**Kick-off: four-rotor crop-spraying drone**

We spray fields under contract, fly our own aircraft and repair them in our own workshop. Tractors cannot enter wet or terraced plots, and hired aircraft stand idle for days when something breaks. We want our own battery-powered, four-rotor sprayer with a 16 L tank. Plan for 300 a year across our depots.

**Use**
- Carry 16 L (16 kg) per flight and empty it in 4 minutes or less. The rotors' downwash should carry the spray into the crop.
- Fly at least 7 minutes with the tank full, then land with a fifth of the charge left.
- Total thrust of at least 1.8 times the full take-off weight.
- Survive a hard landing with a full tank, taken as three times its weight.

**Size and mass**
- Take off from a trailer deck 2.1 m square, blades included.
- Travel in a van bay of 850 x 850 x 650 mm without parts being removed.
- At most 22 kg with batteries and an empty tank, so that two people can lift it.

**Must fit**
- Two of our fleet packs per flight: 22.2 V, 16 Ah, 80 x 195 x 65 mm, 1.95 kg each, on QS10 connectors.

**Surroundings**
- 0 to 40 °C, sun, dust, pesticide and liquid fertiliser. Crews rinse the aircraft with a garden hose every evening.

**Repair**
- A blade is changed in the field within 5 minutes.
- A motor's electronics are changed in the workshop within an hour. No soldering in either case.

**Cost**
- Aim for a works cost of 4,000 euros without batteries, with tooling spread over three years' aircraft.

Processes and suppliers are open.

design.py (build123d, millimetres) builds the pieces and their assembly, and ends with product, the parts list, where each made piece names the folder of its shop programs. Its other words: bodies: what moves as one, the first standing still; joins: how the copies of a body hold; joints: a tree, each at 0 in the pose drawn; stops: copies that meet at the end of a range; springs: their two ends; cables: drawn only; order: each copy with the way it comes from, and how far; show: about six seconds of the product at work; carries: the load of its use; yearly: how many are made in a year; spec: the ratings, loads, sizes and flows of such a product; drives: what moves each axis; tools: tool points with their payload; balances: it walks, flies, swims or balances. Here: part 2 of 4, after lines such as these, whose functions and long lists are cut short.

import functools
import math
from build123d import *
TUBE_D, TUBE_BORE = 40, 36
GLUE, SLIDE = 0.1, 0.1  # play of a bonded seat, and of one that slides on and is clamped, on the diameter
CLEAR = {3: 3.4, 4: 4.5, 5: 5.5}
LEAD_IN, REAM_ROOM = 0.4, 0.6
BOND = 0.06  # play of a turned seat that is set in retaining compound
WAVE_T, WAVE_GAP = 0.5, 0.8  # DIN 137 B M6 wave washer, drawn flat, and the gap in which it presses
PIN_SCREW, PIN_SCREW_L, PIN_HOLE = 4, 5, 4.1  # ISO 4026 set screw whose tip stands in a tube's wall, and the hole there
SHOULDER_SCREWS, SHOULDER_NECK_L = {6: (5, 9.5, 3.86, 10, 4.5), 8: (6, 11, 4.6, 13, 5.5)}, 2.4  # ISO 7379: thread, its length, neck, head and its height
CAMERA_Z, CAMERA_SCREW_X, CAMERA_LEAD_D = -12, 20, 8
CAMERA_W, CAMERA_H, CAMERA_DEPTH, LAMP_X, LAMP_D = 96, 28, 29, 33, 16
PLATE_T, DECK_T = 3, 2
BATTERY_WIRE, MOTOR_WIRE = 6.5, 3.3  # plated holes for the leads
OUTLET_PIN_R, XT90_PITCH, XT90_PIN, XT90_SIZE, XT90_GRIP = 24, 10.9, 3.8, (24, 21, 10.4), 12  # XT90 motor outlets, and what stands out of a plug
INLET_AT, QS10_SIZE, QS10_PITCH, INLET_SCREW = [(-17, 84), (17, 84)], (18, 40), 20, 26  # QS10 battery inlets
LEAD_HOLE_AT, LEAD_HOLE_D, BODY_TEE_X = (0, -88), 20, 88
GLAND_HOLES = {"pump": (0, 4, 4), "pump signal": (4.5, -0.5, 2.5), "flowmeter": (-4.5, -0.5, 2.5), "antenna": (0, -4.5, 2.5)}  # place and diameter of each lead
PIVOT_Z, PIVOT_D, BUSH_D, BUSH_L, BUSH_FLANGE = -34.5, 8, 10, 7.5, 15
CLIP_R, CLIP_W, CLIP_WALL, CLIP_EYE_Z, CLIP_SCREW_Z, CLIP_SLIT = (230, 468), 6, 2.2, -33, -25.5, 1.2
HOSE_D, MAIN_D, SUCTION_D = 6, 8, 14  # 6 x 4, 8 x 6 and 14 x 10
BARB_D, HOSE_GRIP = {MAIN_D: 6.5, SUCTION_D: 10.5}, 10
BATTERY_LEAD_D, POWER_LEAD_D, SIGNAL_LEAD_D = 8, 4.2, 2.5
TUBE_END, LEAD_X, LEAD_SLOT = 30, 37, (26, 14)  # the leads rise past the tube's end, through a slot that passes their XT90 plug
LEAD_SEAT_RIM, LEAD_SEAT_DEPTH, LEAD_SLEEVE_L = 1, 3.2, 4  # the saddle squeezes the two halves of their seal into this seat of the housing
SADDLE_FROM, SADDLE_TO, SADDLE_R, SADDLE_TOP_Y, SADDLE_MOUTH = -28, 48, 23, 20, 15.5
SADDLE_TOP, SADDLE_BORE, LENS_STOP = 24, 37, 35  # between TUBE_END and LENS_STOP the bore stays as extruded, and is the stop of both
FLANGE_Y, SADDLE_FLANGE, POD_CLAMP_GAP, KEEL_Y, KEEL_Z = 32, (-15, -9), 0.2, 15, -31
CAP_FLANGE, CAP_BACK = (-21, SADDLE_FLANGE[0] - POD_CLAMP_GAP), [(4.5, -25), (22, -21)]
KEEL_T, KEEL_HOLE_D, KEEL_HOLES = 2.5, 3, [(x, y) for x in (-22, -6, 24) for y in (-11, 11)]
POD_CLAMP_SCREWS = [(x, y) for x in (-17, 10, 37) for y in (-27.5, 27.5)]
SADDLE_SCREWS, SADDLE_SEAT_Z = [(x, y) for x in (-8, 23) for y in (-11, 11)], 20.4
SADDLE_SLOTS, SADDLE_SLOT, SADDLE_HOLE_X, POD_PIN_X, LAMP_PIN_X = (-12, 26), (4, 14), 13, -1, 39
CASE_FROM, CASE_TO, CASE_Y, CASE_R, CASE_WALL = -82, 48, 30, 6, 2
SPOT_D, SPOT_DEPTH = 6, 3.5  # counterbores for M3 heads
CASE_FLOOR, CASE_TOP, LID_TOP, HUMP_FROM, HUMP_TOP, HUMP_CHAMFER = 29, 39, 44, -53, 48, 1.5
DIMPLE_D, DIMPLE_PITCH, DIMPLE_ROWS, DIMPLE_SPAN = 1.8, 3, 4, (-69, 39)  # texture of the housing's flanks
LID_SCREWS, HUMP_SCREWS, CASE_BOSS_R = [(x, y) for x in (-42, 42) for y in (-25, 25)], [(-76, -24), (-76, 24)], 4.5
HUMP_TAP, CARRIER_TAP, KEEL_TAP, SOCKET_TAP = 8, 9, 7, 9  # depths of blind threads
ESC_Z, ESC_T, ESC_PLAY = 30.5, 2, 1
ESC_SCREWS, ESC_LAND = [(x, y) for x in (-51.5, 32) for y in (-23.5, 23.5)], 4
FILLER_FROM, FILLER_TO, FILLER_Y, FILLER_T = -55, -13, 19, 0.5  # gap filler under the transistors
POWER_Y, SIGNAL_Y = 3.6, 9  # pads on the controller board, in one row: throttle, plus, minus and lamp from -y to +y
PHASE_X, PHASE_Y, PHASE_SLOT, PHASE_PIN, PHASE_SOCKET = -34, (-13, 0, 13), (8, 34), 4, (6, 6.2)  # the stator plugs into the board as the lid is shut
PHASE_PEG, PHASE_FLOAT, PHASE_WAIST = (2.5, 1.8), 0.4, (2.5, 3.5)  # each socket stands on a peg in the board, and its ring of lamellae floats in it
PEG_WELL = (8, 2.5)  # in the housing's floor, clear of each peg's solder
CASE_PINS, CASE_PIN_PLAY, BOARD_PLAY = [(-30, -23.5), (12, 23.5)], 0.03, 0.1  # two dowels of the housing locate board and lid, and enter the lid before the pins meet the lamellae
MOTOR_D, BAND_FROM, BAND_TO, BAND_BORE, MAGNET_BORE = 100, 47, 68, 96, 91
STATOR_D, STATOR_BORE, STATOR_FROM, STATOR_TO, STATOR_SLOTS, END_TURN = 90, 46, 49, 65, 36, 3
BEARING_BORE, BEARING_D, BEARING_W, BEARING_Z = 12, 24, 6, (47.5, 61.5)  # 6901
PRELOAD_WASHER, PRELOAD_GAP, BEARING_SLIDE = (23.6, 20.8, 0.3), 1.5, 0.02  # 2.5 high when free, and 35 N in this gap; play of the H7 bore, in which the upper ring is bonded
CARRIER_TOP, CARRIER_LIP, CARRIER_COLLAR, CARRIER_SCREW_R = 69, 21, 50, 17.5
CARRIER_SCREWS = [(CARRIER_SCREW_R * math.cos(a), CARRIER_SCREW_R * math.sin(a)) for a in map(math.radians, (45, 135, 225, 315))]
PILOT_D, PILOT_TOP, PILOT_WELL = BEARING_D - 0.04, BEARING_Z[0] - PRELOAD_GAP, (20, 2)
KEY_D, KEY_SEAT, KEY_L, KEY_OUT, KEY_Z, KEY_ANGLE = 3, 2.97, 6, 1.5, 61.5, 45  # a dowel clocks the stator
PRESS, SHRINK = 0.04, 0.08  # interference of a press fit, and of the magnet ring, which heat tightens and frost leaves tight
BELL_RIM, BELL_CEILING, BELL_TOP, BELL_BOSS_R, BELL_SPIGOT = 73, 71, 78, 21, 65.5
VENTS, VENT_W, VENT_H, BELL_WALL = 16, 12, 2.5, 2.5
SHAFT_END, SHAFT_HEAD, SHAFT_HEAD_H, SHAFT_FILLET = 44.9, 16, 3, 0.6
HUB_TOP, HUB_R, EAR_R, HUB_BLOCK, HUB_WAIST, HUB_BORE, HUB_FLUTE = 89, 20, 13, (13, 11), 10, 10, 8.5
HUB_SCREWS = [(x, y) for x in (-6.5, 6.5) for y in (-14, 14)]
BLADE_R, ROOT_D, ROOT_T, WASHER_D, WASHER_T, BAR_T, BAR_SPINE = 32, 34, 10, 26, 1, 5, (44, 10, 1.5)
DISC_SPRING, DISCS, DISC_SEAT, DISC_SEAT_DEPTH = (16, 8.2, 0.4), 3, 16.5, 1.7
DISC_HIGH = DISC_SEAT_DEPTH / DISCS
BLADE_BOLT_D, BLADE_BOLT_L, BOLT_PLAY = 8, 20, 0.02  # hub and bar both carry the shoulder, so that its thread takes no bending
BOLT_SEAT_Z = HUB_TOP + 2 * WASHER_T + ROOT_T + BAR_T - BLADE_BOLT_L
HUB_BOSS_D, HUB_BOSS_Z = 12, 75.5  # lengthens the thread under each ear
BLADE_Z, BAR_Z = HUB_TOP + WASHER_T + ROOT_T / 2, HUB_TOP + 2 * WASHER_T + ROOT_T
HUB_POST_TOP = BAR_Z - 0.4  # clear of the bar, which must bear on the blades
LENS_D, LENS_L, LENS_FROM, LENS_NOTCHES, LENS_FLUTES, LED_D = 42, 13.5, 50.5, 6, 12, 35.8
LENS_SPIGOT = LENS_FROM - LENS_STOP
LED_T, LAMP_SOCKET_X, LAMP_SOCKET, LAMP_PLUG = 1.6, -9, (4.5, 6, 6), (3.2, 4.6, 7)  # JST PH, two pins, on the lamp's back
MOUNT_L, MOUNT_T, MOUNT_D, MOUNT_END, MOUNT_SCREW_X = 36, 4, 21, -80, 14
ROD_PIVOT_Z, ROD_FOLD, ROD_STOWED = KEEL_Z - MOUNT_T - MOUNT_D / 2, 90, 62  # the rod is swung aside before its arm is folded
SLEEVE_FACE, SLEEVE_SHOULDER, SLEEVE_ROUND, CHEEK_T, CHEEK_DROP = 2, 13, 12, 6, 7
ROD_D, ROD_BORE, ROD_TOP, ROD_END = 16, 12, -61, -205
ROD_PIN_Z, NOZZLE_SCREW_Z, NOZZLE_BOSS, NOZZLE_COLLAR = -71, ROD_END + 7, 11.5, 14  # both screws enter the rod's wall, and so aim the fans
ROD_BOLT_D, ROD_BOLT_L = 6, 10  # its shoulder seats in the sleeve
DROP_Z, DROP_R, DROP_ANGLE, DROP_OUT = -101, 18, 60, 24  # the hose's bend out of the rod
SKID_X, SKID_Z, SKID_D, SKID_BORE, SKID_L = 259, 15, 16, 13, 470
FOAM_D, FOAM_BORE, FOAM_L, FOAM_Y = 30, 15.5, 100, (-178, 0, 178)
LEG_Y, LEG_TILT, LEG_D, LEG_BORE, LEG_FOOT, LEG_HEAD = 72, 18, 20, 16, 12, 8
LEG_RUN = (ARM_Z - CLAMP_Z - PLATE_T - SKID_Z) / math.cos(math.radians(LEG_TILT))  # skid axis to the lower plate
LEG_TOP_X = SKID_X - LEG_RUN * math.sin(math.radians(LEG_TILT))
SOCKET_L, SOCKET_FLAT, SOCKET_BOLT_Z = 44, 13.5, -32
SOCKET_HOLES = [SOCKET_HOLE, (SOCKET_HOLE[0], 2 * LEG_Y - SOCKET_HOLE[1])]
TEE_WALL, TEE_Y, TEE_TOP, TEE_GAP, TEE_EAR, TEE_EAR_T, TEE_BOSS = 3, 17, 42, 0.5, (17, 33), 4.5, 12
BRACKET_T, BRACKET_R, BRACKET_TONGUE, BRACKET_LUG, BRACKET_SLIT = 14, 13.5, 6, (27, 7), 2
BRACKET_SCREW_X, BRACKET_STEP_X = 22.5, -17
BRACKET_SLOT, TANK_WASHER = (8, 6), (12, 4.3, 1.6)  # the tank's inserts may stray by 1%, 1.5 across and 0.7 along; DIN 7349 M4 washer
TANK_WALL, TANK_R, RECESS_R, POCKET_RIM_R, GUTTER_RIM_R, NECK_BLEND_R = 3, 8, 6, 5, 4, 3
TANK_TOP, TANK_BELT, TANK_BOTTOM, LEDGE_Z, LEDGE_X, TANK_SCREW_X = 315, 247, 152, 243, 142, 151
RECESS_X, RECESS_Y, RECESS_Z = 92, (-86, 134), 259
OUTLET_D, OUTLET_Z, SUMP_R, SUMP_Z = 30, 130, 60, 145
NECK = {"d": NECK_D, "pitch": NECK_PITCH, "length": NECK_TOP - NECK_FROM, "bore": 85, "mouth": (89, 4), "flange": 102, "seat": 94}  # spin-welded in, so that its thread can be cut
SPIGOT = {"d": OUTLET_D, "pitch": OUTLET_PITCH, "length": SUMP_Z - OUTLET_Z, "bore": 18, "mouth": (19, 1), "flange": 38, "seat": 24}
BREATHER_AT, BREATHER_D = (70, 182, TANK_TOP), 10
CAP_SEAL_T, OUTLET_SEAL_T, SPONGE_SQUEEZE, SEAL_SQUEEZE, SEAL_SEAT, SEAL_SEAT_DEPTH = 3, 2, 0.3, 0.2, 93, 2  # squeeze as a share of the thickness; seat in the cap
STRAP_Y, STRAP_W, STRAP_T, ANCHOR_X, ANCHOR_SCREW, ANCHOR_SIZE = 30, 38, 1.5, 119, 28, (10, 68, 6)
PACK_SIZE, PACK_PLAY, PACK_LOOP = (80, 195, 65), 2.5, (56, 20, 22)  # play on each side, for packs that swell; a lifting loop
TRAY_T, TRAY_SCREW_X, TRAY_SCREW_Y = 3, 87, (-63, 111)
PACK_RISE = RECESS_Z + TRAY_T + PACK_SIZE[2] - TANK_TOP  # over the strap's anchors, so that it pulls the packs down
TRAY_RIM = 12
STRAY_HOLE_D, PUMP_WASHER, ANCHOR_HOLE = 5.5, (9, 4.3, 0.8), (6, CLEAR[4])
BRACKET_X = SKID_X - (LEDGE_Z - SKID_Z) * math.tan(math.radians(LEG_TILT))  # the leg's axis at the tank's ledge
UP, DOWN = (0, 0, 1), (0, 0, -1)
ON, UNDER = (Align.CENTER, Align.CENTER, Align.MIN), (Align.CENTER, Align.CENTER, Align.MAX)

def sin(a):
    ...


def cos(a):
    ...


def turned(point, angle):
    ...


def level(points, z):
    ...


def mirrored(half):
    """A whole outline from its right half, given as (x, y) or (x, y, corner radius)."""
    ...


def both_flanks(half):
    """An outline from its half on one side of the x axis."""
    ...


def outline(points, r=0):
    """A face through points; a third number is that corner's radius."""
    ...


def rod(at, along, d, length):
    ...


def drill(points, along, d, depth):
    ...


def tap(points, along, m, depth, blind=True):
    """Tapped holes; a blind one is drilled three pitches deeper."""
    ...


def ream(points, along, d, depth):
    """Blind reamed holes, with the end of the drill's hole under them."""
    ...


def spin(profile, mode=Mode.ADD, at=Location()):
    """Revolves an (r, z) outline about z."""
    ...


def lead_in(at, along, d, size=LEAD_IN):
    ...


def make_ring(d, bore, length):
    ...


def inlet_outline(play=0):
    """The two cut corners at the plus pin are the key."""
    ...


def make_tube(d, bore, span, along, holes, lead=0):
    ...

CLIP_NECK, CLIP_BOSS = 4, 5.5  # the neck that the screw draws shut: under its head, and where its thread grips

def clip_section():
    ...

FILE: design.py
CLIP_HOLES = [((0, -CLIP_NECK, CLIP_SCREW_Z), (0, 1, 0), 2.4, CLIP_NECK), ((0, CLIP_BOSS, CLIP_SCREW_Z), (0, -1, 0), 1.7, CLIP_BOSS)]


def make_hose_clip(drilled=True):
    with BuildPart() as clip:
        extrude(Plane.YZ * clip_section(), CLIP_W / 2, both=True)
        for at, along, d, depth in CLIP_HOLES if drilled else ():
            drill([at], along, d, depth)
    return clip.part


# ================================================================ pod
def saddle_section(stock=0):
    """The extrusion, with `stock` under the flanges."""
    low, high = SADDLE_FLANGE[0] - stock, SADDLE_FLANGE[1]
    with BuildSketch() as section:
        Circle(SADDLE_R)
        add(outline(mirrored([(SADDLE_TOP_Y - 3, 12), (SADDLE_TOP_Y, SADDLE_TOP - 2.5, 1), (SADDLE_TOP_Y, SADDLE_TOP, 0.5)])))
        add(outline(mirrored([(FLANGE_Y, low), (FLANGE_Y, high, 1)])))
        add(outline(mirrored([(FLANGE_Y, -30), (FLANGE_Y, low)])), mode=Mode.SUBTRACT)
        Circle(SADDLE_BORE / 2, mode=Mode.SUBTRACT)
        Rectangle(2 * SADDLE_MOUTH, 20, align=(Align.CENTER, Align.MAX), mode=Mode.SUBTRACT)
    return section.face()


SADDLE_SEATS = [(SADDLE_FROM, TUBE_END), (SADDLE_TO, LENS_STOP)]  # mouth and stop, for the tube and for the lamp
SADDLE_PINS = [(x, j * SADDLE_R, 0) for x in (POD_PIN_X, LAMP_PIN_X) for j in (-1, 1)]


def lead_slot(grow=0):
    with BuildSketch() as slot:
        SlotOverall(LEAD_SLOT[0] + 2 * grow, LEAD_SLOT[1] + 2 * grow, rotation=90)
    return slot.face()


def make_pod_saddle():
    with BuildPart() as saddle:
        extrude(Plane.YZ.offset(SADDLE_FROM) * saddle_section(), SADDLE_TO - SADDLE_FROM, dir=(1, 0, 0))
        for mouth, stop in SADDLE_SEATS:
            drill([(mouth, 0, 0)], (stop - mouth, 0, 0), TUBE_D + SLIDE, abs(stop - mouth))
            lead_in((mouth, 0, 0), (stop - mouth, 0, 0), TUBE_D + SLIDE)
        with BuildSketch(Plane.XZ):
            with Locations(*[(x, 2) for x in SADDLE_SLOTS]):
                SlotOverall(SADDLE_SLOT[1], SADDLE_SLOT[0], rotation=90)
            with Locations((SADDLE_HOLE_X, 0)):
                Circle(1.5)
            with Locations((POD_PIN_X, 0), (LAMP_PIN_X, 0)):
                Circle(PIN_SCREW / 2)  # tapped
        extrude(amount=SADDLE_R + 1, both=True, mode=Mode.SUBTRACT)
        extrude(Pos(LEAD_X, 0, SADDLE_TOP) * lead_slot(), -SADDLE_TOP, mode=Mode.SUBTRACT)
        drill(level(SADDLE_SCREWS, 10), UP, CLEAR[4], SADDLE_TOP)
        drill(level(SADDLE_SCREWS, 10), UP, 8, SADDLE_SEAT_Z - 10)
        drill(level(POD_CLAMP_SCREWS, SADDLE_FLANGE[0]), UP, CLEAR[4], SADDLE_FLANGE[1] - SADDLE_FLANGE[0])
    return saddle.part


def pod_cap_section(stock=0):
    """The extrusion, with `stock` on the flanges and in the tube's seat."""
    low, high = CAP_FLANGE[0], CAP_FLANGE[1] + stock
    with BuildSketch() as section:
        add(outline(mirrored([(KEEL_Y, KEEL_Z, 0.5), (KEEL_Y, KEEL_Z + KEEL_T, 0.5), (CAP_BACK[0][0], KEEL_Z + KEEL_T, 1.5), *((*p, 1.5) for p in CAP_BACK), (FLANGE_Y, low, 1), (FLANGE_Y, high)])))
        Circle(TUBE_D / 2 - stock, mode=Mode.SUBTRACT)
    return section.face()


def make_pod_cap():
    with BuildPart() as cap:
        extrude(Plane.YZ.offset(SADDLE_FROM) * pod_cap_section(), SADDLE_TO - SADDLE_FROM, dir=(1, 0, 0))
        drill(level(POD_CLAMP_SCREWS, CAP_FLANGE[0]), UP, CLEAR[4], CAP_FLANGE[1] - CAP_FLANGE[0])
        drill(level(KEEL_HOLES, KEEL_Z), UP, KEEL_HOLE_D, KEEL_T)
        tap([(i * MOUNT_SCREW_X, 0, KEEL_Z) for i in (1, -1)], UP, 3, KEEL_TAP)
    return cap.part


def case_outline():
    return outline(both_flanks([(CASE_TO, CASE_Y), (CASE_FROM, CASE_Y)]), CASE_R)


POCKET_R, FILLER_Z = 3.2, ESC_Z - FILLER_T  # the corners that the cutter leaves; the floor under the transistors


def case_room(play=0):
    """Corners of the room between the walls and the screws' bosses on its +y side, from the lamp's end, drawn in by `play`."""
    wall, boss, side = CASE_Y - CASE_WALL - play, LID_SCREWS[-1][1] - CASE_BOSS_R - play, CASE_BOSS_R + play
    front, mid, back = LID_SCREWS[-1][0], LID_SCREWS[0][0], HUMP_SCREWS[0][0]
    hollow, round_boss = POCKET_R - play, POCKET_R + play
    return [(CASE_TO - CASE_WALL - play, boss, hollow), (front - side, boss, round_boss), (front - side, wall, hollow), (mid + side, wall, hollow), (mid + side, boss, round_boss),
            (mid - side, boss, round_boss), (mid - side, wall, hollow), (back + side, wall, hollow), (back + side, boss - 1, round_boss), (CASE_FROM + CASE_WALL + play, boss - 1, hollow)]


def case_pockets():
    """Outline and floor of the board's room, of the bed between its four lands, and of the wells for the leads' ends."""
    room, (rear, front) = case_room(), sorted({x for x, _ in ESC_SCREWS})
    wall, boss = room[2][1], ESC_SCREWS[-1][1] - ESC_LAND
    nose = [(room[0][0], boss, POCKET_R), (front - ESC_LAND, boss, ESC_LAND), (front - ESC_LAND, wall, POCKET_R)]
    tail = [(rear - ESC_LAND, wall, POCKET_R), *room[7:]]
    bed = [*nose, room[3], (room[4][0], boss, ESC_LAND), (rear - ESC_LAND, boss, ESC_LAND), *tail]
    return [(outline(both_flanks(half)), floor) for half, floor in ((room, ESC_Z), (bed, FILLER_Z), ([*nose, (FILLER_TO + 1, wall, POCKET_R)], CASE_FLOOR), (tail, CASE_FLOOR - 1))]


def dimples(side):
    """Staggered rows on one flank."""
    count, middle = round((DIMPLE_SPAN[1] - DIMPLE_SPAN[0]) / DIMPLE_PITCH), (SADDLE_TOP + CASE_TOP) / 2
    return [(DIMPLE_SPAN[0] + (k + row % 2 / 2) * DIMPLE_PITCH, side * CASE_Y, middle + (row - (DIMPLE_ROWS - 1) / 2) * DIMPLE_PITCH) for row in range(DIMPLE_ROWS) for k in range(count)]


def make_controller_housing():
    with BuildPart() as housing:
        extrude(Plane.XY.offset(SADDLE_TOP) * case_outline(), CASE_TOP - SADDLE_TOP)
        for pocket, floor in case_pockets():
            extrude(Plane.XY.offset(floor) * pocket, CASE_TOP - floor, mode=Mode.SUBTRACT)
        with BuildSketch(Plane((LEAD_X, 0, SADDLE_TOP))):
            add(lead_slot(LEAD_SEAT_RIM + LEAD_IN))
        extrude(amount=LEAD_IN, taper=45, mode=Mode.SUBTRACT)
        for grow, depth in ((LEAD_SEAT_RIM, LEAD_SEAT_DEPTH), (0, CASE_FLOOR - SADDLE_TOP)):
            extrude(Pos(LEAD_X, 0, SADDLE_TOP) * lead_slot(grow), depth, mode=Mode.SUBTRACT)
        drill([(PHASE_X, y, FILLER_Z) for y in PHASE_Y], DOWN, *PEG_WELL)
        drill(level(CASE_PINS, SADDLE_TOP), UP, KEY_SEAT, ESC_Z - SADDLE_TOP)
        tap(level(SADDLE_SCREWS, SADDLE_TOP), UP, 4, CASE_FLOOR - SADDLE_TOP, blind=False)
        tap(level(ESC_SCREWS, SADDLE_TOP), UP, 3, ESC_Z - SADDLE_TOP, blind=False)
        tap(level(HUMP_SCREWS, CASE_TOP), DOWN, 3, HUMP_TAP)
        drill(level(LID_SCREWS, SADDLE_TOP), UP, CLEAR[3], CASE_TOP - SADDLE_TOP)
        drill(level(LID_SCREWS, SADDLE_TOP), UP, SPOT_D, SPOT_DEPTH)
        add([Solid.make_cone(DIMPLE_D / 2, 0, DIMPLE_D / 2, Plane(at, z_dir=(0, -side, 0))) for side in (1, -1) for at in dimples(side)], mode=Mode.SUBTRACT)
    return housing.part


def make_controller_lid():
    room = case_room()
    with BuildPart() as lid:
        extrude(Plane.XY.offset(CASE_TOP) * case_outline(), HUMP_TOP - CASE_TOP)
        with Locations((HUMP_FROM, 0, LID_TOP)):
            Box(120, 80, 10, align=(Align.MIN, Align.CENTER, Align.MIN), mode=Mode.SUBTRACT)
        chamfer(lid.faces().sort_by(Axis.Z)[-1].edges(), HUMP_CHAMFER)
        add(rod((0, 0, LID_TOP), UP, PILOT_D, PILOT_TOP - LID_TOP))  # pilot, which also carries the preload washer
        drill([(0, 0, PILOT_TOP)], DOWN, *PILOT_WELL)
        with BuildSketch(Plane.XY.offset(CASE_TOP)):
            add(outline(both_flanks([(HUMP_FROM - CASE_WALL, room[7][1], POCKET_R), *room[7:]])))
        extrude(amount=HUMP_TOP - CASE_WALL - CASE_TOP, mode=Mode.SUBTRACT)  # room for the capacitors
        with BuildSketch(Plane.XY.offset(CASE_TOP)):
            with Locations((PHASE_X, 0)):
                SlotOverall(PHASE_SLOT[1], PHASE_SLOT[0], rotation=90)
        extrude(amount=LID_TOP - CASE_TOP, mode=Mode.SUBTRACT)
        tap(level(LID_SCREWS, CASE_TOP), UP, 3, LID_TOP - CASE_TOP, blind=False)
        for at in level(CASE_PINS, CASE_TOP):
            drill([at], UP, KEY_D + CASE_PIN_PLAY, LID_TOP - CASE_TOP)
            lead_in(at, UP, KEY_D + CASE_PIN_PLAY)
        drill(level(HUMP_SCREWS, CASE_TOP), UP, CLEAR[3], HUMP_TOP - CASE_TOP)
        drill(level(HUMP_SCREWS, HUMP_TOP), DOWN, SPOT_D, SPOT_DEPTH)
        with Locations(Plane.XY.offset(CASE_TOP).reverse()):
            with Locations(*CARRIER_SCREWS):
                CounterSinkHole(CLEAR[4] / 2, 4.5, LID_TOP - CASE_TOP, 90)
    return lid.part


def make_phase_grommet():
    """Origin on the lid's top; the flange reaches up to the windings."""
    flange, high = STATOR_FROM - END_TURN - LID_TOP, LID_TOP - CASE_TOP
    with BuildPart() as grommet:
        with BuildSketch():
            SlotOverall(PHASE_SLOT[1] + 0.6, PHASE_SLOT[0] + 0.6, rotation=90)
        extrude(amount=-high)
        with BuildSketch():
            SlotOverall(PHASE_SLOT[1] + 4, PHASE_SLOT[0] + 4, rotation=90)
        extrude(amount=flange)
        drill([(0, y, flange) for y in PHASE_Y], DOWN, PHASE_PIN - 0.2, flange + high)
    return grommet.part


def make_lead_seal():
    """One of two halves that are laid round the finished leads; origin on the saddle's top. The squeezed collar shuts the split, and the sleeve lines the slots of housing and saddle."""
    high = CASE_FLOOR - SADDLE_TOP
    with BuildPart() as seal:
        extrude(Pos(0, 0, high) * lead_slot(), -high - LEAD_SLEEVE_L)
        extrude(Pos(0, 0, LEAD_SEAT_DEPTH) * lead_slot(LEAD_SEAT_RIM + 0.1), -LEAD_SEAT_DEPTH / (1 - SEAL_SQUEEZE))
        for y, d in ((POWER_Y, POWER_LEAD_D), (SIGNAL_Y, SIGNAL_LEAD_D)):
            drill([(0, j * y, high) for j in (1, -1)], DOWN, d, high + LEAD_SLEEVE_L)
        split(bisect_by=Plane.YZ)
    return seal.part


def controller_outline():
    return outline(both_flanks(case_room(ESC_PLAY)))


def make_controller_board():
    with BuildPart() as board:
        extrude(controller_outline(), ESC_T)
        drill(level(ESC_SCREWS, 0), UP, 3.2, ESC_T)
        drill([(LEAD_X, j * POWER_Y, 0) for j in (1, -1)], UP, MOTOR_WIRE, ESC_T)
        drill(level(CASE_PINS, 0), UP, KEY_D + BOARD_PLAY, ESC_T)
        drill([(PHASE_X, y, 0) for y in PHASE_Y], UP, PHASE_PEG[0] + BOARD_PLAY, ESC_T)
    return board.part


def carrier_profile():
    seat, bore, top = (STATOR_BORE - BOND) / 2, (BEARING_D + BEARING_SLIDE) / 2, BEARING_Z[1] + BEARING_W
    return [(bore + LEAD_IN, LID_TOP), (seat - LEAD_IN, LID_TOP), (seat, LID_TOP + LEAD_IN), (seat, STATOR_TO), (CARRIER_COLLAR / 2, STATOR_TO), (CARRIER_COLLAR / 2, CARRIER_TOP),
            (CARRIER_LIP / 2, CARRIER_TOP), (CARRIER_LIP / 2, top), (bore, top), (bore, LID_TOP + LEAD_IN)]


CARRIER_VENTS, CARRIER_VENT_D = [turned(p, 45) for p in CARRIER_SCREWS], 7
KEY_AT, KEY_WAY = Vector(turned((STATOR_BORE / 2, 0, KEY_Z), KEY_ANGLE)), Vector(turned((-1, 0, 0), KEY_ANGLE))


def make_stator_carrier():
    with BuildPart() as carrier:
        spin(carrier_profile())
        tap(level(CARRIER_SCREWS, LID_TOP), UP, 4, CARRIER_TAP)
        drill(level(CARRIER_VENTS, LID_TOP), UP, CARRIER_VENT_D, CARRIER_TOP - LID_TOP)
        ream([KEY_AT], KEY_WAY, KEY_SEAT, KEY_L - KEY_OUT)
    return carrier.part


BEARING_SPACER = (15.6, BEARING_BORE + 0.2, BEARING_Z[1] - BEARING_Z[0] - BEARING_W)  # outside, bore, length: between the inner rings
SHAFT_SPACER = (*BEARING_SPACER[:2], BELL_CEILING - BEARING_Z[1] - BEARING_W)  # between the upper one and the bell


def make_bearing_spacer():
    return make_ring(*BEARING_SPACER)


def make_shaft_spacer():
    return make_ring(*SHAFT_SPACER)


def bell_profile():
    spigot, inside, bore = (BAND_BORE + SHRINK) / 2, BAND_BORE / 2 - BELL_WALL, BEARING_BORE / 2
    return [(bore, BELL_CEILING), (inside, BELL_CEILING), (inside, BELL_SPIGOT), (spigot - LEAD_IN, BELL_SPIGOT), (spigot, BELL_SPIGOT + LEAD_IN), (spigot, BAND_TO), (MOTOR_D / 2, BAND_TO),
            (MOTOR_D / 2, BELL_RIM, 1.2), (BELL_BOSS_R + 4, BELL_TOP - 3.5, 8), (BELL_BOSS_R, BELL_TOP), (bore + SHAFT_FILLET, BELL_TOP), (bore, BELL_TOP - SHAFT_FILLET)]


def make_rotor_bell():
    with BuildPart() as bell:
        spin(bell_profile())
        with Locations((0, 0, BAND_TO)):
            with PolarLocations(MOTOR_D / 2, VENTS):
                Cylinder(VENT_W / 2, VENT_H, align=ON, mode=Mode.SUBTRACT)  # sawn in from outside, so that the spigot stays a whole ring
        tap(level(HUB_SCREWS, BELL_CEILING), UP, 4, BELL_TOP - BELL_CEILING, blind=False)
    return bell.part


CIRCLIP_GROOVE, CIRCLIP_SLOT = 11.5, 1.1  # DIN 471, 12 x 1


def shaft_profile():
    r, head, top = BEARING_BORE / 2, SHAFT_HEAD / 2 - 0.02, BELL_TOP + SHAFT_HEAD_H
    return [(0, SHAFT_END), (r - LEAD_IN, SHAFT_END), (r, SHAFT_END + LEAD_IN), (r, BELL_CEILING - 1), (r + PRESS / 2, BELL_CEILING), (r + PRESS / 2, BELL_TOP, SHAFT_FILLET),
            (head, BELL_TOP), (head, top - LEAD_IN), (head - LEAD_IN, top), (0, top)]


def make_rotor_shaft():
    with BuildPart() as shaft:
        spin(shaft_profile())
        spin([(CIRCLIP_GROOVE / 2, BEARING_Z[0] - CIRCLIP_SLOT), (8, BEARING_Z[0] - CIRCLIP_SLOT), (8, BEARING_Z[0]), (CIRCLIP_GROOVE / 2, BEARING_Z[0])], Mode.SUBTRACT)
    return shaft.part


BLADE_PIVOTS = [(BLADE_R, 0), (-BLADE_R, 0)]


def hub_post():
    return outline(both_flanks(mirrored([HUB_BLOCK])), 3)

def make_propeller_hub():
    lean = math.degrees(math.asin((HUB_R - EAR_R) / BLADE_R))
    flank = [(HUB_R * sin(lean), HUB_R * cos(lean)), (BLADE_R + EAR_R * sin(lean), EAR_R * cos(lean))]
    with BuildPart() as hub:
        with BuildSketch(Plane.XY.offset(BELL_TOP)):
            Circle(HUB_R)
            with Locations(*BLADE_PIVOTS):
                Circle(EAR_R)
            add(outline(both_flanks(mirrored(flank[::-1]))))
        extrude(amount=HUB_TOP - BELL_TOP)
        with BuildSketch(Plane.XY.offset(HUB_TOP)):
            add(hub_post())
            with Locations(*HUB_SCREWS):
                Circle(HUB_FLUTE / 2, mode=Mode.SUBTRACT)
        extrude(amount=HUB_POST_TOP - HUB_TOP)
        add([rod(at, UP, HUB_BOSS_D, BELL_TOP - HUB_BOSS_Z) for at in level(BLADE_PIVOTS, HUB_BOSS_Z)])
        drill([(0, 0, BELL_TOP)], UP, SHAFT_HEAD, SHAFT_HEAD_H + 0.5)
        lead_in((0, 0, BELL_TOP), UP, SHAFT_HEAD)
        drill([(0, 0, BELL_TOP)], UP, HUB_BORE, BAR_Z - BELL_TOP)
        drill(level(HUB_SCREWS, BELL_TOP), UP, CLEAR[4], HUB_TOP - BELL_TOP)
        tap(level(BLADE_PIVOTS, HUB_BOSS_Z), UP, 6, HUB_TOP - HUB_BOSS_Z, blind=False)
        for at in level(BLADE_PIVOTS, HUB_TOP):
            drill([at], DOWN, BLADE_BOLT_D + BOLT_PLAY, HUB_TOP - BOLT_SEAT_Z)
            lead_in(at, DOWN, BLADE_BOLT_D + BOLT_PLAY)
    return hub.part


def make_hub_bar():
    with BuildPart() as bar:
        with BuildSketch() as plan:
            Rectangle(2 * BLADE_R, 2 * HUB_WAIST)
            with Locations(*BLADE_PIVOTS):
                Circle(EAR_R)
            fillet([v for v in plan.vertices() if abs(abs(v.Y) - HUB_WAIST) < 0.01], 10)
        extrude(amount=BAR_T)
        chamfer(bar.faces().sort_by(Axis.Z)[-1].edges(), 1)
        with BuildSketch(Plane.XY.offset(BAR_T)):
            SlotOverall(*BAR_SPINE[:2])
        extrude(amount=BAR_SPINE[2])
        drill(level(BLADE_PIVOTS, 0), UP, BLADE_BOLT_D + BOLT_PLAY, BAR_T)
        drill(level(BLADE_PIVOTS, BAR_T), DOWN, DISC_SEAT, DISC_SEAT_DEPTH)
    return bar.part


LED_Z = 2  # ledge in the lens
LENS_HOLES = [((0, -TUBE_D / 2, LAMP_PIN_X - LENS_FROM), (0, 1, 0), PIN_HOLE, TUBE_D)]


def make_lamp_lens(drilled=True):
    """x is up on the pod."""
    r, bore = LENS_D / 2, (LED_D + 0.2) / 2
    with BuildPart() as lens:
        spin([(bore + 0.2, -LENS_SPIGOT), (TUBE_D / 2 - 0.2, -LENS_SPIGOT), (TUBE_D / 2, 0), (r, 0), (r - 0.4, LENS_L, 1), (r - 3.4, LENS_L, 0.5), (r - 3.8, LENS_L - 3),
              (7, LENS_L - 3), (5, LENS_L - 2), (0, LENS_L - 2), (0, LENS_L - 5), (bore - 0.8, LENS_L - 5, 0.5), (bore - 0.6, LED_Z), (bore, LED_Z)])
        with BuildSketch(Plane.XY.offset(LENS_L - 3)):
            with PolarLocations(r - 1.5, LENS_NOTCHES):
                Rectangle(5, 6)
        extrude(amount=3, taper=-8, mode=Mode.SUBTRACT)
        with Locations((0, 0, 2)):
            with PolarLocations(r + 0.9, LENS_FLUTES, 180 / LENS_FLUTES):
                Cone(1.8, 2.1, LENS_L, align=ON, mode=Mode.SUBTRACT)
        with BuildSketch(Plane.YZ):
            add(outline(mirrored([(LEAD_SLOT[0] / 2 + 1, -LENS_SPIGOT - 1), (LEAD_SLOT[0] / 2, LEAD_X + LEAD_SLOT[1] / 2 + 1 - LENS_FROM, 2)])))
        extrude(amount=r, mode=Mode.SUBTRACT)  # way for the leads
        for at, along, d, depth in LENS_HOLES if drilled else ():
            drill([at], along, d, depth)
    return lens.part


# ================================================================ nozzle rod
CHEEK_X = SLEEVE_FACE + WASHER_T
ROD_WAVE_X = CHEEK_X + CHEEK_T + WASHER_T  # the wave washer presses both nylon washers on the cheek, so that the rod stays where it is put
ROD_BOLT_X = ROD_WAVE_X + WAVE_GAP - ROD_BOLT_L
MOUNT_SCREWS = [(i * MOUNT_SCREW_X, 0, KEEL_Z - MOUNT_T) for i in (1, -1)]


def rod_mount_section():
    foot, tip, back = KEEL_Z - MOUNT_T, ROD_PIVOT_Z - CHEEK_DROP, CHEEK_X + CHEEK_T
    return outline([(-MOUNT_L / 2, KEEL_Z), (MOUNT_L / 2, KEEL_Z), (MOUNT_L / 2, foot), (back, foot), (back, tip), (CHEEK_X, tip), (CHEEK_X, foot), (-MOUNT_L / 2, foot)], 0.6)


def make_rod_mount():
    with BuildPart() as mount:
        extrude(Plane.XZ * rod_mount_section(), MOUNT_D / 2, both=True)
        drill(MOUNT_SCREWS, UP, CLEAR[3], MOUNT_T)
        drill([(CHEEK_X, 0, ROD_PIVOT_Z)], (1, 0, 0), ROD_BOLT_D + 0.05, CHEEK_T)
    return mount.part


def rod_sleeve_profile():
    top, r, seat = KEEL_Z - MOUNT_T, MOUNT_D / 2, (ROD_D + GLUE) / 2
    return [(0, top), (r, top), (r, MOUNT_END + 1), (r - 1, MOUNT_END), (seat + LEAD_IN, MOUNT_END), (seat, MOUNT_END + LEAD_IN), (seat, ROD_TOP), (0, ROD_TOP)]


def rod_sleeve_flank():
    """Seen along the pivot: the square corner is the stop of the hanging rod, the round one lets it swing."""
    top, r = KEEL_Z - MOUNT_T, MOUNT_D / 2
    return outline([(-r - 1, MOUNT_END), (r, MOUNT_END), (r, top, SLEEVE_ROUND), (-r - 1, top)])


def make_rod_sleeve():
    with BuildPart() as sleeve:
        spin(rod_sleeve_profile())
        extrude(Plane.YZ * rod_sleeve_flank(), MOUNT_D, both=True, mode=Mode.INTERSECT)
        with Locations((SLEEVE_FACE, 0, ROD_PIVOT_Z - SLEEVE_SHOULDER)):
            Box(20, 30, 30, align=(Align.MIN, Align.CENTER, Align.MIN), mode=Mode.SUBTRACT)
        tap([(SLEEVE_FACE, 0, ROD_PIVOT_Z)], (-1, 0, 0), SHOULDER_SCREWS[ROD_BOLT_D][0], MOUNT_D, blind=False)
        drill([(SLEEVE_FACE, 0, ROD_PIVOT_Z)], (-1, 0, 0), ROD_BOLT_D + BOLT_PLAY, SLEEVE_FACE - ROD_BOLT_X)
        tap([(MOUNT_D / 2, 0, ROD_PIN_Z)], (-1, 0, 0), PIN_SCREW, MOUNT_D / 2, blind=False)
    return sleeve.part


DROP_WAY = Vector(-sin(DROP_ANGLE), 0, cos(DROP_ANGLE))
DROP_BEND_END = Vector(-DROP_R * (1 - cos(DROP_ANGLE)), 0, DROP_Z + DROP_R * sin(DROP_ANGLE))
UNION_AT = DROP_BEND_END + DROP_WAY * DROP_OUT
ROD_HOLES = [(tuple(DROP_BEND_END + DROP_WAY * 7), tuple(-DROP_WAY), 8.5, 15), ((ROD_D / 2, 0, ROD_PIN_Z), (-1, 0, 0), PIN_HOLE, 4), ((ROD_D / 2, 0, NOZZLE_SCREW_Z), (-1, 0, 0), 3.1, 4)]


def make_nozzle_rod():
    return make_tube(ROD_D, ROD_BORE, (ROD_END, ROD_TOP), UP, ROD_HOLES, LEAD_IN)


# ================================================================ landing gear
BRACKET_PIN_RUN = (LEDGE_Z - BRACKET_T / 2 - SKID_Z) / cos(LEG_TILT)  # from the skid: a pin screw sets each tank bracket's height and turn
LEG_HOLES = [((0, -LEG_D / 2, LEG_RUN + SOCKET_BOLT_Z), (0, 1, 0), 4.2, LEG_D), ((0, LEG_D / 2, BRACKET_PIN_RUN), (0, -1, 0), PIN_HOLE, 4)]
SKID_HOLES = [((-SKID_D / 2, j * LEG_Y, 0), (1, 0, 0), 3.2, SKID_D) for j in (1, -1)]
LEG_PLUMB = (sin(LEG_TILT), 0, cos(LEG_TILT))  # straight up, in a leg's frame
SOCKET_TAPS = [((x - LEG_TOP_X) * cos(LEG_TILT), y - LEG_Y, (LEG_TOP_X - x) * sin(LEG_TILT)) for x, y in SOCKET_HOLES]


def make_leg():
    return make_tube(LEG_D, LEG_BORE, (LEG_FOOT, LEG_RUN - LEG_HEAD), UP, LEG_HOLES, LEAD_IN)


def make_skid():
    return make_tube(SKID_D, SKID_BORE, (-SKID_L / 2, SKID_L / 2), (0, 1, 0), SKID_HOLES)


def make_foam_sleeve():
    return make_ring(FOAM_D, FOAM_BORE, FOAM_L)


def leg_socket_section():
    with BuildSketch() as section:
        add(outline(both_flanks([(SOCKET_FLAT, 5.5, 4), (5.5, SOCKET_FLAT, 4), (-7, SOCKET_FLAT, 3), (-12, 16, 3), (-25, 16, 3), (-25, 7, 3), (-SOCKET_FLAT, 7, 3)])))
        Circle(LEG_BORE / 2, mode=Mode.SUBTRACT)
    return section.face()


def make_leg_socket():
    with BuildPart() as socket:
        extrude(Plane.XY.offset(-SOCKET_L) * leg_socket_section(), SOCKET_L + 12)
        split(bisect_by=Plane((0, 0, 0), z_dir=LEG_PLUMB), keep=Keep.BOTTOM)
        drill([(0, 0, -SOCKET_L)], UP, LEG_D + GLUE, SOCKET_L - LEG_HEAD)
        lead_in((0, 0, -SOCKET_L), UP, LEG_D + GLUE)
        tap(SOCKET_TAPS, -Vector(LEG_PLUMB), 4, SOCKET_TAP)
        drill([(0, -SOCKET_FLAT, SOCKET_BOLT_Z)], (0, 1, 0), 4.2, 2 * SOCKET_FLAT)
    return socket.part


TEE_SCREWS = [(j * TEE_EAR[0], TEE_EAR[1]) for j in (1, -1)]


def tee_room():
    """The tubes' seats in a skid tee."""
    with BuildPart() as room:
        add(rod((0, -TEE_Y - 2, 0), (0, 1, 0), SKID_D, 2 * TEE_Y + 4))
        spin([(0, 0), (SKID_D / 2 - 0.5, 0), (LEG_D / 2 - 1.2, LEG_FOOT - 0.3), (LEG_D / 2, LEG_FOOT), (LEG_D / 2, TEE_TOP + 2), (0, TEE_TOP + 2)], at=Rot(0, 0, 180))
    return room.part


def make_tee_half():
    skid, leg = SKID_D / 2 + TEE_WALL, LEG_D / 2 + TEE_WALL
    with BuildPart() as tee:
        spin([(0, -TEE_Y), (skid - TEE_WALL - 1, -TEE_Y), (skid, 0.8 - TEE_Y), (skid, TEE_Y - 0.8), (skid - TEE_WALL - 1, TEE_Y), (0, TEE_Y)], at=Rot(90, 0, 0) * Rot(0, 0, 180))
        spin([(0, 0), (skid - 1, 0), (leg, LEG_FOOT), (leg, TEE_TOP - 0.8), (leg - TEE_WALL - 1, TEE_TOP), (0, TEE_TOP)], at=Rot(0, 0, 180))
        with BuildSketch(Plane.YZ):
            with Locations((0, TEE_EAR[1])):
                SlotCenterToCenter(2 * TEE_EAR[0], 10)
        extrude(amount=TEE_EAR_T, taper=1)
        with BuildSketch(Plane.YZ):
            Circle(5)
        extrude(amount=TEE_BOSS, taper=2)
        split(bisect_by=Plane.YZ.offset(TEE_GAP))
        add(tee_room(), mode=Mode.SUBTRACT)
        drill([(0, y, z) for y, z in [*TEE_SCREWS, (0, 0)]], (1, 0, 0), CLEAR[3], TEE_BOSS)
    return tee.part


BRACKET_HOLE_X = TANK_SCREW_X - BRACKET_X
LEG_AXIS = (-sin(LEG_TILT), 0, cos(LEG_TILT))
BRACKET_PIN = (BRACKET_T / 2 * sin(LEG_TILT) / cos(LEG_TILT), BRACKET_R, -BRACKET_T / 2)


def bracket_outline():
    return outline(both_flanks([(BRACKET_HOLE_X - 7, 8, 7), (-15, 8, 4.2), (-8, BRACKET_R, 9), (12, BRACKET_R, 9), (17, BRACKET_LUG[1], 3.2), (*BRACKET_LUG, 1.5)]))


def bracket_slot():
    with BuildSketch() as slot:
        with Locations((BRACKET_HOLE_X, 0)):
            SlotOverall(*BRACKET_SLOT)
    return slot.face()


def make_tank_bracket():
    """Origin where the leg's axis passes its top face."""
    with BuildPart() as bracket:
        extrude(Plane.XY.offset(-BRACKET_T) * bracket_outline(), BRACKET_T)
        with Locations((BRACKET_STEP_X, 0, -BRACKET_TONGUE)):
            Box(40, 40, 20, align=(Align.MAX, Align.CENTER, Align.MAX), mode=Mode.SUBTRACT)
        drill([Vector(LEG_AXIS) * -25], LEG_AXIS, LEG_D + SLIDE, 35)
        tap([BRACKET_PIN], (0, -1, 0), PIN_SCREW, BRACKET_R, blind=False)
        Box(40, BRACKET_SLIT, 40, align=(Align.MIN, Align.CENTER, Align.CENTER), mode=Mode.SUBTRACT)
        extrude(bracket_slot(), -BRACKET_TONGUE, mode=Mode.SUBTRACT)
        drill([(BRACKET_SCREW_X, -BRACKET_LUG[1], -BRACKET_T / 2)], (0, 1, 0), CLEAR[4], BRACKET_LUG[1])
        tap([(BRACKET_SCREW_X, 0, -BRACKET_T / 2)], (0, 1, 0), 4, BRACKET_LUG[1], blind=False)
    return bracket.part


# ================================================================ on the tank
PACK_Y = sum(RECESS_Y) / 2
TRAY_HOLES = [(i * TRAY_SCREW_X, y) for i in (1, -1) for y in TRAY_SCREW_Y]


def pack_seat():
    return Pos(0, PACK_Y) * outline(mirrored([(PACK_SIZE[0] + PACK_PLAY, j * (PACK_SIZE[1] / 2 + PACK_PLAY)) for j in (-1, 1)]), 3.1)


def make_battery_tray():
    with BuildPart() as tray:
        with BuildSketch():
            with Locations((0, PACK_Y)):
                RectangleRounded(2 * RECESS_X - 1, RECESS_Y[1] - RECESS_Y[0] - 1, 5)
            for i in (1, -1):
                with Locations(*[(i * 40, PACK_Y + k * 24) for k in range(-3, 4)]):
                    SlotOverall(64, 10, rotation=i * 25, mode=Mode.SUBTRACT)  # their inner ends lie over the gutter
        extrude(amount=TRAY_RIM)
        extrude(Plane.XY.offset(TRAY_T) * pack_seat(), TRAY_RIM, mode=Mode.SUBTRACT)
        drill(level(TRAY_HOLES, 0), UP, STRAY_HOLE_D, TRAY_RIM)
    return tray.part


ANCHOR_SLOT = (STRAP_W + 0.4, STRAP_T + 0.5)


def make_strap_anchor():
    with BuildPart() as anchor:
        with BuildSketch():
            SlotOverall(ANCHOR_SIZE[1], ANCHOR_SIZE[0], rotation=90)
        extrude(amount=ANCHOR_SIZE[2])
        chamfer(anchor.faces().sort_by(Axis.Z)[-1].edges(), 0.8)
        Box(20, *ANCHOR_SLOT, align=ON, mode=Mode.SUBTRACT)
        with BuildSketch():
            with Locations((0, ANCHOR_SCREW), (0, -ANCHOR_SCREW)):
                SlotOverall(*ANCHOR_HOLE, rotation=90)
        extrude(amount=ANCHOR_SIZE[2], mode=Mode.SUBTRACT)
    return anchor.part


CAP_SEAL, OUTLET_SEAL = (SEAL_SEAT + 0.8, NECK["bore"] - 1), (OUTLET_D - 0.4, SPIGOT["bore"])


def make_cap_seal():
    return make_ring(*CAP_SEAL, CAP_SEAL_T)


def make_outlet_seal():
    return make_ring(*OUTLET_SEAL, OUTLET_SEAL_T)


# ================================================================ bought parts
@functools.cache
def make_screw(name):
    """ISO4762 cap, ISO7380 button or ISO10642 countersunk screw, such as "ISO4762 M4x12"."""
    norm, size = name.split(" M")
    m, length = map(int, size.split("x"))
    shank = [(0, -length), (0.38 * m, -length), (m / 2, 0.12 * m - length)]
    key = {3: 2.5, 4: 3, 6: 5}[m] if norm == "ISO4762" else {3: 2, 4: 2.5}[m]
    with BuildPart() as screw:
        if norm == "ISO4762":
            r, top = {3: 2.75, 4: 3.5, 6: 5}[m], m
            spin([*shank, (m / 2, 0), (r, 0), (r, 0.9 * top), (0.9 * r, top), (0, top)])
        elif norm == "ISO7380":
            r, top = 0.95 * m, 0.55 * m
            spin([*shank, (m / 2, 0), (r, 0), (r, 0.15 * top), (0.8 * r, 0.7 * top, 0.5 * m), (0.45 * r, top), (0, top)])
        else:
            r, top = 1.12 * m, 0
            spin([*shank, (m / 2, m / 2 - r), (r, 0), (0, 0)])
        with BuildSketch(Plane.XY.offset(top)):
            RegularPolygon(key / 2, 6, major_radius=False)
        extrude(amount=-0.4 * m, mode=Mode.SUBTRACT)
    return screw.part


@functools.cache
def make_lock_nut(m):
    flats, high, total = {3: (5.5, 2.4, 4), 4: (7, 3.2, 5), 6: (10, 5.2, 7)}[m]
    with BuildPart() as nut:
        with BuildSketch():
            RegularPolygon(flats / 2, 6, major_radius=False)
        extrude(amount=high)
        spin([(0, high), (0.47 * flats, high), (0.4 * flats, total), (0, total)])
        Hole(m / 2)
    return nut.part


def make_tapping_screw():
    with BuildPart() as screw:
        spin([(0, -9.5), (0.2, -9.5), (1.1, -7.7), (1.1, 0), (2.1, 0), (2.1, 1), (1.4, 1.8), (0, 1.8)])
    return screw.part


def make_shoulder_screw(d, length):
    """ISO 7379; origin at the shoulder's end."""
    m, threaded, neck, head, high = SHOULDER_SCREWS[d]
    with BuildPart() as screw:
        spin([(0, -threaded), (m / 2 - 0.5, -threaded), (m / 2, 0.5 - threaded), (m / 2, -SHOULDER_NECK_L), (neck / 2, -SHOULDER_NECK_L), (neck / 2, 0), (d / 2 - 0.01, 0), (d / 2 - 0.01, length),
              (head / 2, length), (head / 2, length + high - 0.4), (head / 2 - 0.4, length + high), (0, length + high)])
        with BuildSketch(Plane.XY.offset(length + high)):
            RegularPolygon(d / 4, 6, major_radius=False)
        extrude(amount=-0.4 * d, mode=Mode.SUBTRACT)
    return screw.part


def make_set_screw():
    r = PIN_SCREW / 2
    with BuildPart() as screw:
        spin([(0, -PIN_SCREW_L), (0.76 * r, -PIN_SCREW_L), (r, 0.24 * r - PIN_SCREW_L), (r, 0), (0, 0)])
        with BuildSketch():
            RegularPolygon(r / 2, 6, major_radius=False)
        extrude(amount=-r, mode=Mode.SUBTRACT)
    return screw.part


def make_dowel(d, length):
    with BuildPart() as pin:
        Cylinder(d / 2, length, align=ON)
        chamfer(pin.edges().filter_by(GeomType.CIRCLE), d / 10)
    return pin.part


def make_disc_spring():
    """Drawn as it is pressed; it stands on its outer edge."""
    outside, bore, thick = DISC_SPRING
    with BuildPart() as disc:
        spin([(outside / 2, 0), (outside / 2, thick), (bore / 2, DISC_HIGH), (bore / 2, DISC_HIGH - thick)])
    return disc.part


def make_preload_washer():
    outside, bore, thick = PRELOAD_WASHER
    wave = (PRELOAD_GAP - thick) / 2
    rims = [Edge.make_spline([turned((d / 2, 0, wave + wave * cos(3 * a)), a) for a in range(0, 360, 10)], periodic=True) for d in (bore, outside)]
    with BuildPart() as washer:
        extrude(Face.make_surface_from_curves(*rims), thick, dir=UP)
    return washer.part


def make_flanged_bush():
    with BuildPart() as bush:
        bore = PIVOT_D / 2 + 0.02
        spin([(bore, 1), (BUSH_FLANGE / 2, 1), (BUSH_FLANGE / 2, 0), (BUSH_D / 2, 0), (BUSH_D / 2, 1.5 - BUSH_L), (BUSH_D / 2 - 0.3, 1 - BUSH_L), (bore, 1 - BUSH_L)])
    return bush.part


def make_bearing_outer():
    with BuildPart() as ring:
        spin([(8.2, 0.3), (10.4, 0.3), (10.4, 0), (BEARING_D / 2, 0, 0.3), (BEARING_D / 2, BEARING_W, 0.3), (10.4, BEARING_W), (10.4, BEARING_W - 0.3), (8.2, BEARING_W - 0.3)])
    return ring.part


def make_circlip():
    inner = CIRCLIP_GROOVE / 2
    with BuildPart() as ring:
        with BuildSketch():
            with Locations((0, 0.36)):
                Circle(inner + 1.44)
            with Locations((-3.35, -3.45), (3.35, -3.45)):
                Rectangle(3.4, inner + 3.3, align=(Align.CENTER, Align.MAX))
            Circle(inner + 3.3, mode=Mode.INTERSECT)
            Circle(inner, mode=Mode.SUBTRACT)
            Rectangle(3.3, 13, align=(Align.CENTER, Align.MAX), mode=Mode.SUBTRACT)
            with Locations((-3.35, -6.5), (3.35, -6.5)):
                Circle(0.85, mode=Mode.SUBTRACT)
        extrude(amount=1)
    return ring.part


def make_stator():
    with BuildPart() as stator:
        with BuildSketch(Plane.XY.offset(STATOR_FROM)):
            Circle(STATOR_D / 2)
            Circle(STATOR_BORE / 2, mode=Mode.SUBTRACT)
            with PolarLocations(STATOR_D / 2, STATOR_SLOTS, 5):
                Rectangle(4, 2, mode=Mode.SUBTRACT)
            with PolarLocations(STATOR_BORE / 2, 1, KEY_ANGLE):
                Rectangle(2 * KEY_OUT + 1, KEY_D + 0.05, mode=Mode.SUBTRACT)
        extrude(amount=STATOR_TO - STATOR_FROM)
        spin([(28, STATOR_FROM - END_TURN, 2), (42, STATOR_FROM - END_TURN, 2), (42, STATOR_TO + END_TURN, 2), (28, STATOR_TO + END_TURN, 2)])  # windings
        with Locations(*[(PHASE_X, y, ESC_Z + ESC_T + 1) for y in PHASE_Y]):
            spin([(0, 0), (PHASE_PIN / 2 - 0.8, 0), (PHASE_PIN / 2, 1), (PHASE_PIN / 2, STATOR_FROM - ESC_Z - ESC_T), (0, STATOR_FROM - ESC_Z - ESC_T)])
    return stator.part


def make_phase_socket():
    r, high, grip, peg = PHASE_SOCKET[0] / 2, PHASE_SOCKET[1], PHASE_PIN / 2, PHASE_PEG[0] / 2
    bore = grip + PHASE_FLOAT
    with BuildPart() as socket:  # the lamellae are the waist in its bore
        spin([(0, -PHASE_PEG[1]), (peg, -PHASE_PEG[1]), (peg, 0), (r, 0), (r, high), (bore, high), (bore, PHASE_WAIST[1] + 1), (grip, PHASE_WAIST[1]), (grip, PHASE_WAIST[0]),
              (bore, PHASE_WAIST[0] - 1), (bore, 0.5), (0, 0.5)])
    return socket.part


def make_gap_filler():
    with BuildPart() as filler:
        extrude(outline(both_flanks([(FILLER_TO, FILLER_Y), (FILLER_FROM, FILLER_Y)]), 4), FILLER_T)
    return filler.part


def make_magnet_ring():
    with BuildPart() as ring:
        spin([(BAND_BORE / 2, BAND_FROM), (MOTOR_D / 2, BAND_FROM), (MOTOR_D / 2, BAND_TO), (BAND_BORE / 2, BAND_TO), (BAND_BORE / 2, STATOR_TO),
              (MAGNET_BORE / 2, STATOR_TO), (MAGNET_BORE / 2, STATOR_FROM), (BAND_BORE / 2, STATOR_FROM)])
    return ring.part


def make_led_module():
    with BuildPart() as module:
        Cylinder(LED_D / 2, LED_T, align=UNDER)
        with PolarLocations(8, 3):
            Box(5, 5, 1.6, align=ON)
        with Locations((LAMP_SOCKET_X, 0, -LED_T)):
            Box(*LAMP_SOCKET, align=UNDER)
        extrude(Pos(LAMP_SOCKET_X, 0, -LED_T - 1) * lamp_plug_outline(), LAMP_SOCKET[2], dir=DOWN, mode=Mode.SUBTRACT)
    return module.part


def lamp_plug_outline():
    """The two cut corners are the key."""
    x, y = LAMP_PLUG[0] / 2, LAMP_PLUG[1] / 2
    return outline(both_flanks([(x, y - 1), (x - 1, y), (-x, y)]))


def make_lamp_plug():
    with BuildPart() as plug:
        extrude(lamp_plug_outline(), LAMP_PLUG[2], dir=DOWN)
    return plug.part


def make_case(size):
    with BuildPart() as case:
        Box(*size, align=ON)
        fillet(case.edges().filter_by(Axis.Z), 3)
        chamfer(case.faces().sort_by(Axis.Z)[-1].edges(), 1)
    return case.part


def make_camera():
    with BuildPart() as camera:
        with BuildSketch():
            RectangleRounded(CAMERA_W, CAMERA_H, 12)
        extrude(amount=CAMERA_DEPTH)
        fillet(camera.faces().sort_by(Axis.Z)[-1].edges(), 2)
        with BuildSketch():
            add(outline(mirrored([(25, 10), (19, CAMERA_H / 2 + 6, 2)])))
        extrude(amount=CAMERA_DEPTH - 2)
        extrude(Plane.YZ * outline([(CAMERA_H / 2, CAMERA_DEPTH - 2), (CAMERA_H / 2 + 7, CAMERA_DEPTH - 2), (CAMERA_H / 2 + 7, CAMERA_DEPTH - 12)]), CAMERA_W / 2, both=True, mode=Mode.SUBTRACT)  # the hump's sloping front
        with BuildSketch(Plane.XY.offset(CAMERA_DEPTH)):
            RectangleRounded(CAMERA_W - 8, CAMERA_H - 8, 9)
            with Locations(Pos(17, 0) * Rot(0, 0, -15), Pos(-17, 0) * Rot(0, 0, 15)):
                Rectangle(2, CAMERA_H, mode=Mode.SUBTRACT)  # bars between the lens and the lamps
        extrude(amount=-2, mode=Mode.SUBTRACT)
        tap([(i * CAMERA_SCREW_X, 0, 0) for i in (1, -1)], UP, 3, 8)
    return camera.part


def make_glass(d, high):
    with BuildPart() as glass:
        spin([(0, 0), (d / 2, 0), (d / 2, high, high - 0.5), (0, high)])
    return glass.part


def xt90_outline(inset=0):
    """Across the plug; the two cut corners at the minus pin, pin 1 on +y, are the key."""
    y, z = XT90_SIZE[1] / 2 - inset, XT90_SIZE[2] / 2 - inset
    return Pos(0, XT90_SIZE[2] / 2) * outline(both_flanks([(-y, z), (y - 2.5, z), (y, z - 2.5)]))


def make_motor_outlet():
    """XT90 socket, lying, from its pins; the mouth looks along +x."""
    with BuildPart() as socket:
        extrude(Plane.YZ * xt90_outline(), XT90_SIZE[0])
        extrude(Plane.YZ.offset(XT90_SIZE[0]) * xt90_outline(1), -10.5, mode=Mode.SUBTRACT)
    return socket.part


def make_motor_plug():
    with BuildPart() as plug:
        extrude(Plane.YZ.offset(XT90_SIZE[0]) * xt90_outline(), XT90_GRIP)
        extrude(Plane.YZ.offset(XT90_SIZE[0]) * xt90_outline(1), -10)
    return plug.part


def make_battery_inlet():
    """QS10 panel socket; its flange lies under z = 0."""
    with BuildPart() as socket:
        with BuildSketch():
            RectangleRounded(QS10_SIZE[0] + 3, 2 * INLET_SCREW + 9, 4)
        extrude(amount=-6)
        extrude(inlet_outline(), 12)
        extrude(Plane.XY.offset(-6) * inlet_outline(-1), 11, mode=Mode.SUBTRACT)
        tap([(0, j * INLET_SCREW, 0) for j in (1, -1)], DOWN, 3, 6, blind=False)
    return socket.part


def make_battery_plug():
    with BuildPart() as plug:
        extrude(Plane.XY.offset(-6) * inlet_outline(), -20)
        extrude(Plane.XY.offset(-6) * inlet_outline(-1), 10.5)
    return plug.part


def make_lead_grommet():
    r = LEAD_HOLE_D / 2
    with BuildPart() as grommet:
        spin([(0, -2), (r + 2.5, -2, 0.8), (r + 2.5, 0, 0.8), (r, 0), (r, PLATE_T), (r + 2.5, PLATE_T, 0.8), (r + 2.5, PLATE_T + 2, 0.8), (0, PLATE_T + 2)])
        for x, y, d in GLAND_HOLES.values():
            drill([(x, y, -2)], UP, d, PLATE_T + 4)
    return grommet.part


def make_battery():
    span, wide, high = PACK_LOOP
    with BuildPart() as pack:
        Box(*PACK_SIZE, align=ON)
        fillet(pack.edges(), 3)
        with BuildSketch(Plane((0, PACK_SIZE[1] / 2 - 2 * wide, PACK_SIZE[2]), x_dir=(1, 0, 0), z_dir=(0, -1, 0))):
            add(outline(mirrored([(span / 2, 0), (span / 2 - 4, high, 12)])))
            add(outline(mirrored([(span / 2 - STRAP_T, 0), (span / 2 - 4 - STRAP_T, high - STRAP_T, 11)])), mode=Mode.SUBTRACT)
        extrude(amount=wide / 2, both=True)
    return pack.part


def make_strap():
    """Origin on the tank's top. It runs double over the packs, and round both anchors."""
    near, far, top = ANCHOR_X - ANCHOR_SIZE[0] / 2 - 1, ANCHOR_X + ANCHOR_SIZE[0] / 2, ANCHOR_SIZE[2]
    edge, rise = PACK_SIZE[0] - 2.5, PACK_RISE - 0.2  # drawn into the packs, which it presses
    with BuildPart() as strap:
        with BuildSketch(Plane.XZ):
            add(outline(mirrored([(edge, rise, 3), (near, 0), (far + STRAP_T, 0, 1.5), (far + STRAP_T, top + STRAP_T, 1.5), (near, top + STRAP_T, 3), (edge + 0.5, rise + 2 * STRAP_T, 6)])))
            for i in (1, -1):
                add(outline([(i * x, z) for x, z in ((edge + 8, rise - 1), (near, STRAP_T), (far, STRAP_T), (far, top), (near, top))]), mode=Mode.SUBTRACT)
        extrude(amount=STRAP_W / 2, both=True)
        with BuildSketch(Plane((near - 10, 0, top + 1), x_dir=(cos(12), 0, -sin(12)), z_dir=(sin(12), 0, cos(12)))):
            RectangleRounded(9, STRAP_W + 12, 3)  # buckle
        extrude(amount=5)
        with Locations((0, 0, rise + 2 * STRAP_T)):
            Box(8, STRAP_W, STRAP_T, align=ON)  # sewn tab
    return strap.part


def make_strainer():
    rim = NECK["mouth"][0] / 2 - 0.4
    with BuildPart() as basket:
        spin([(rim, 0), (rim, 1.5), (rim - 3.5, 1.5), (rim - 11.3, -49), (0, -49), (0, -50), (rim - 10.4, -50), (rim - 2.5, 0)])
        with Locations((0, 0, -50)):
            with PolarLocations(19, 5):
                Cylinder(8, 2, align=ON, mode=Mode.SUBTRACT)  # mesh windows
    return basket.part


def make_breather_valve():
    r = BREATHER_D / 2
    with BuildPart() as valve:
        spin([(0, 5), (r + 3, 5, 2), (r + 3, 0), (r + 0.2, 0), (r + 0.2, -TANK_WALL - 0.3), (r + 1, -TANK_WALL - 0.3), (r - 1, -8), (2, -8), (2, 3), (0, 3)])
    return valve.part


def barb(tip, inward, hose, length):
    """A hose barb, with the lock nut that clamps the hose on it."""
    r = BARB_D[hose] / 2
    spin([(0, 0), (r, 0), (r, HOSE_GRIP), (hose / 2, HOSE_GRIP), (hose / 2, -2), (hose / 2 + 2, -2), (hose / 2 + 2, HOSE_GRIP + 3), (r, HOSE_GRIP + 3), (r, length), (0, length)],
         at=Location(Plane(tip, z_dir=inward)))


OUTLET_BARB = (34, 0, -16)  # the elbow swivels, and is set to the right


def make_outlet_cap():
    r = OUTLET_D / 2
    with BuildPart() as cap:
        spin([(0, 0), (r, 0), (r, 11), (r + 3.5, 11), (r + 3.5, -4, 1.5), (7, -4), (7, -23, 3), (0, -23)])
        barb(OUTLET_BARB, (-1, 0, 0), SUCTION_D, OUTLET_BARB[0])
        drill([(0, 0, 0)], DOWN, 8, 20)
        drill([OUTLET_BARB], (-1, 0, 0), 7.5, OUTLET_BARB[0])
    return cap.part


PUMP_PORT = (45, -60, -26)  # the inlet is on +x
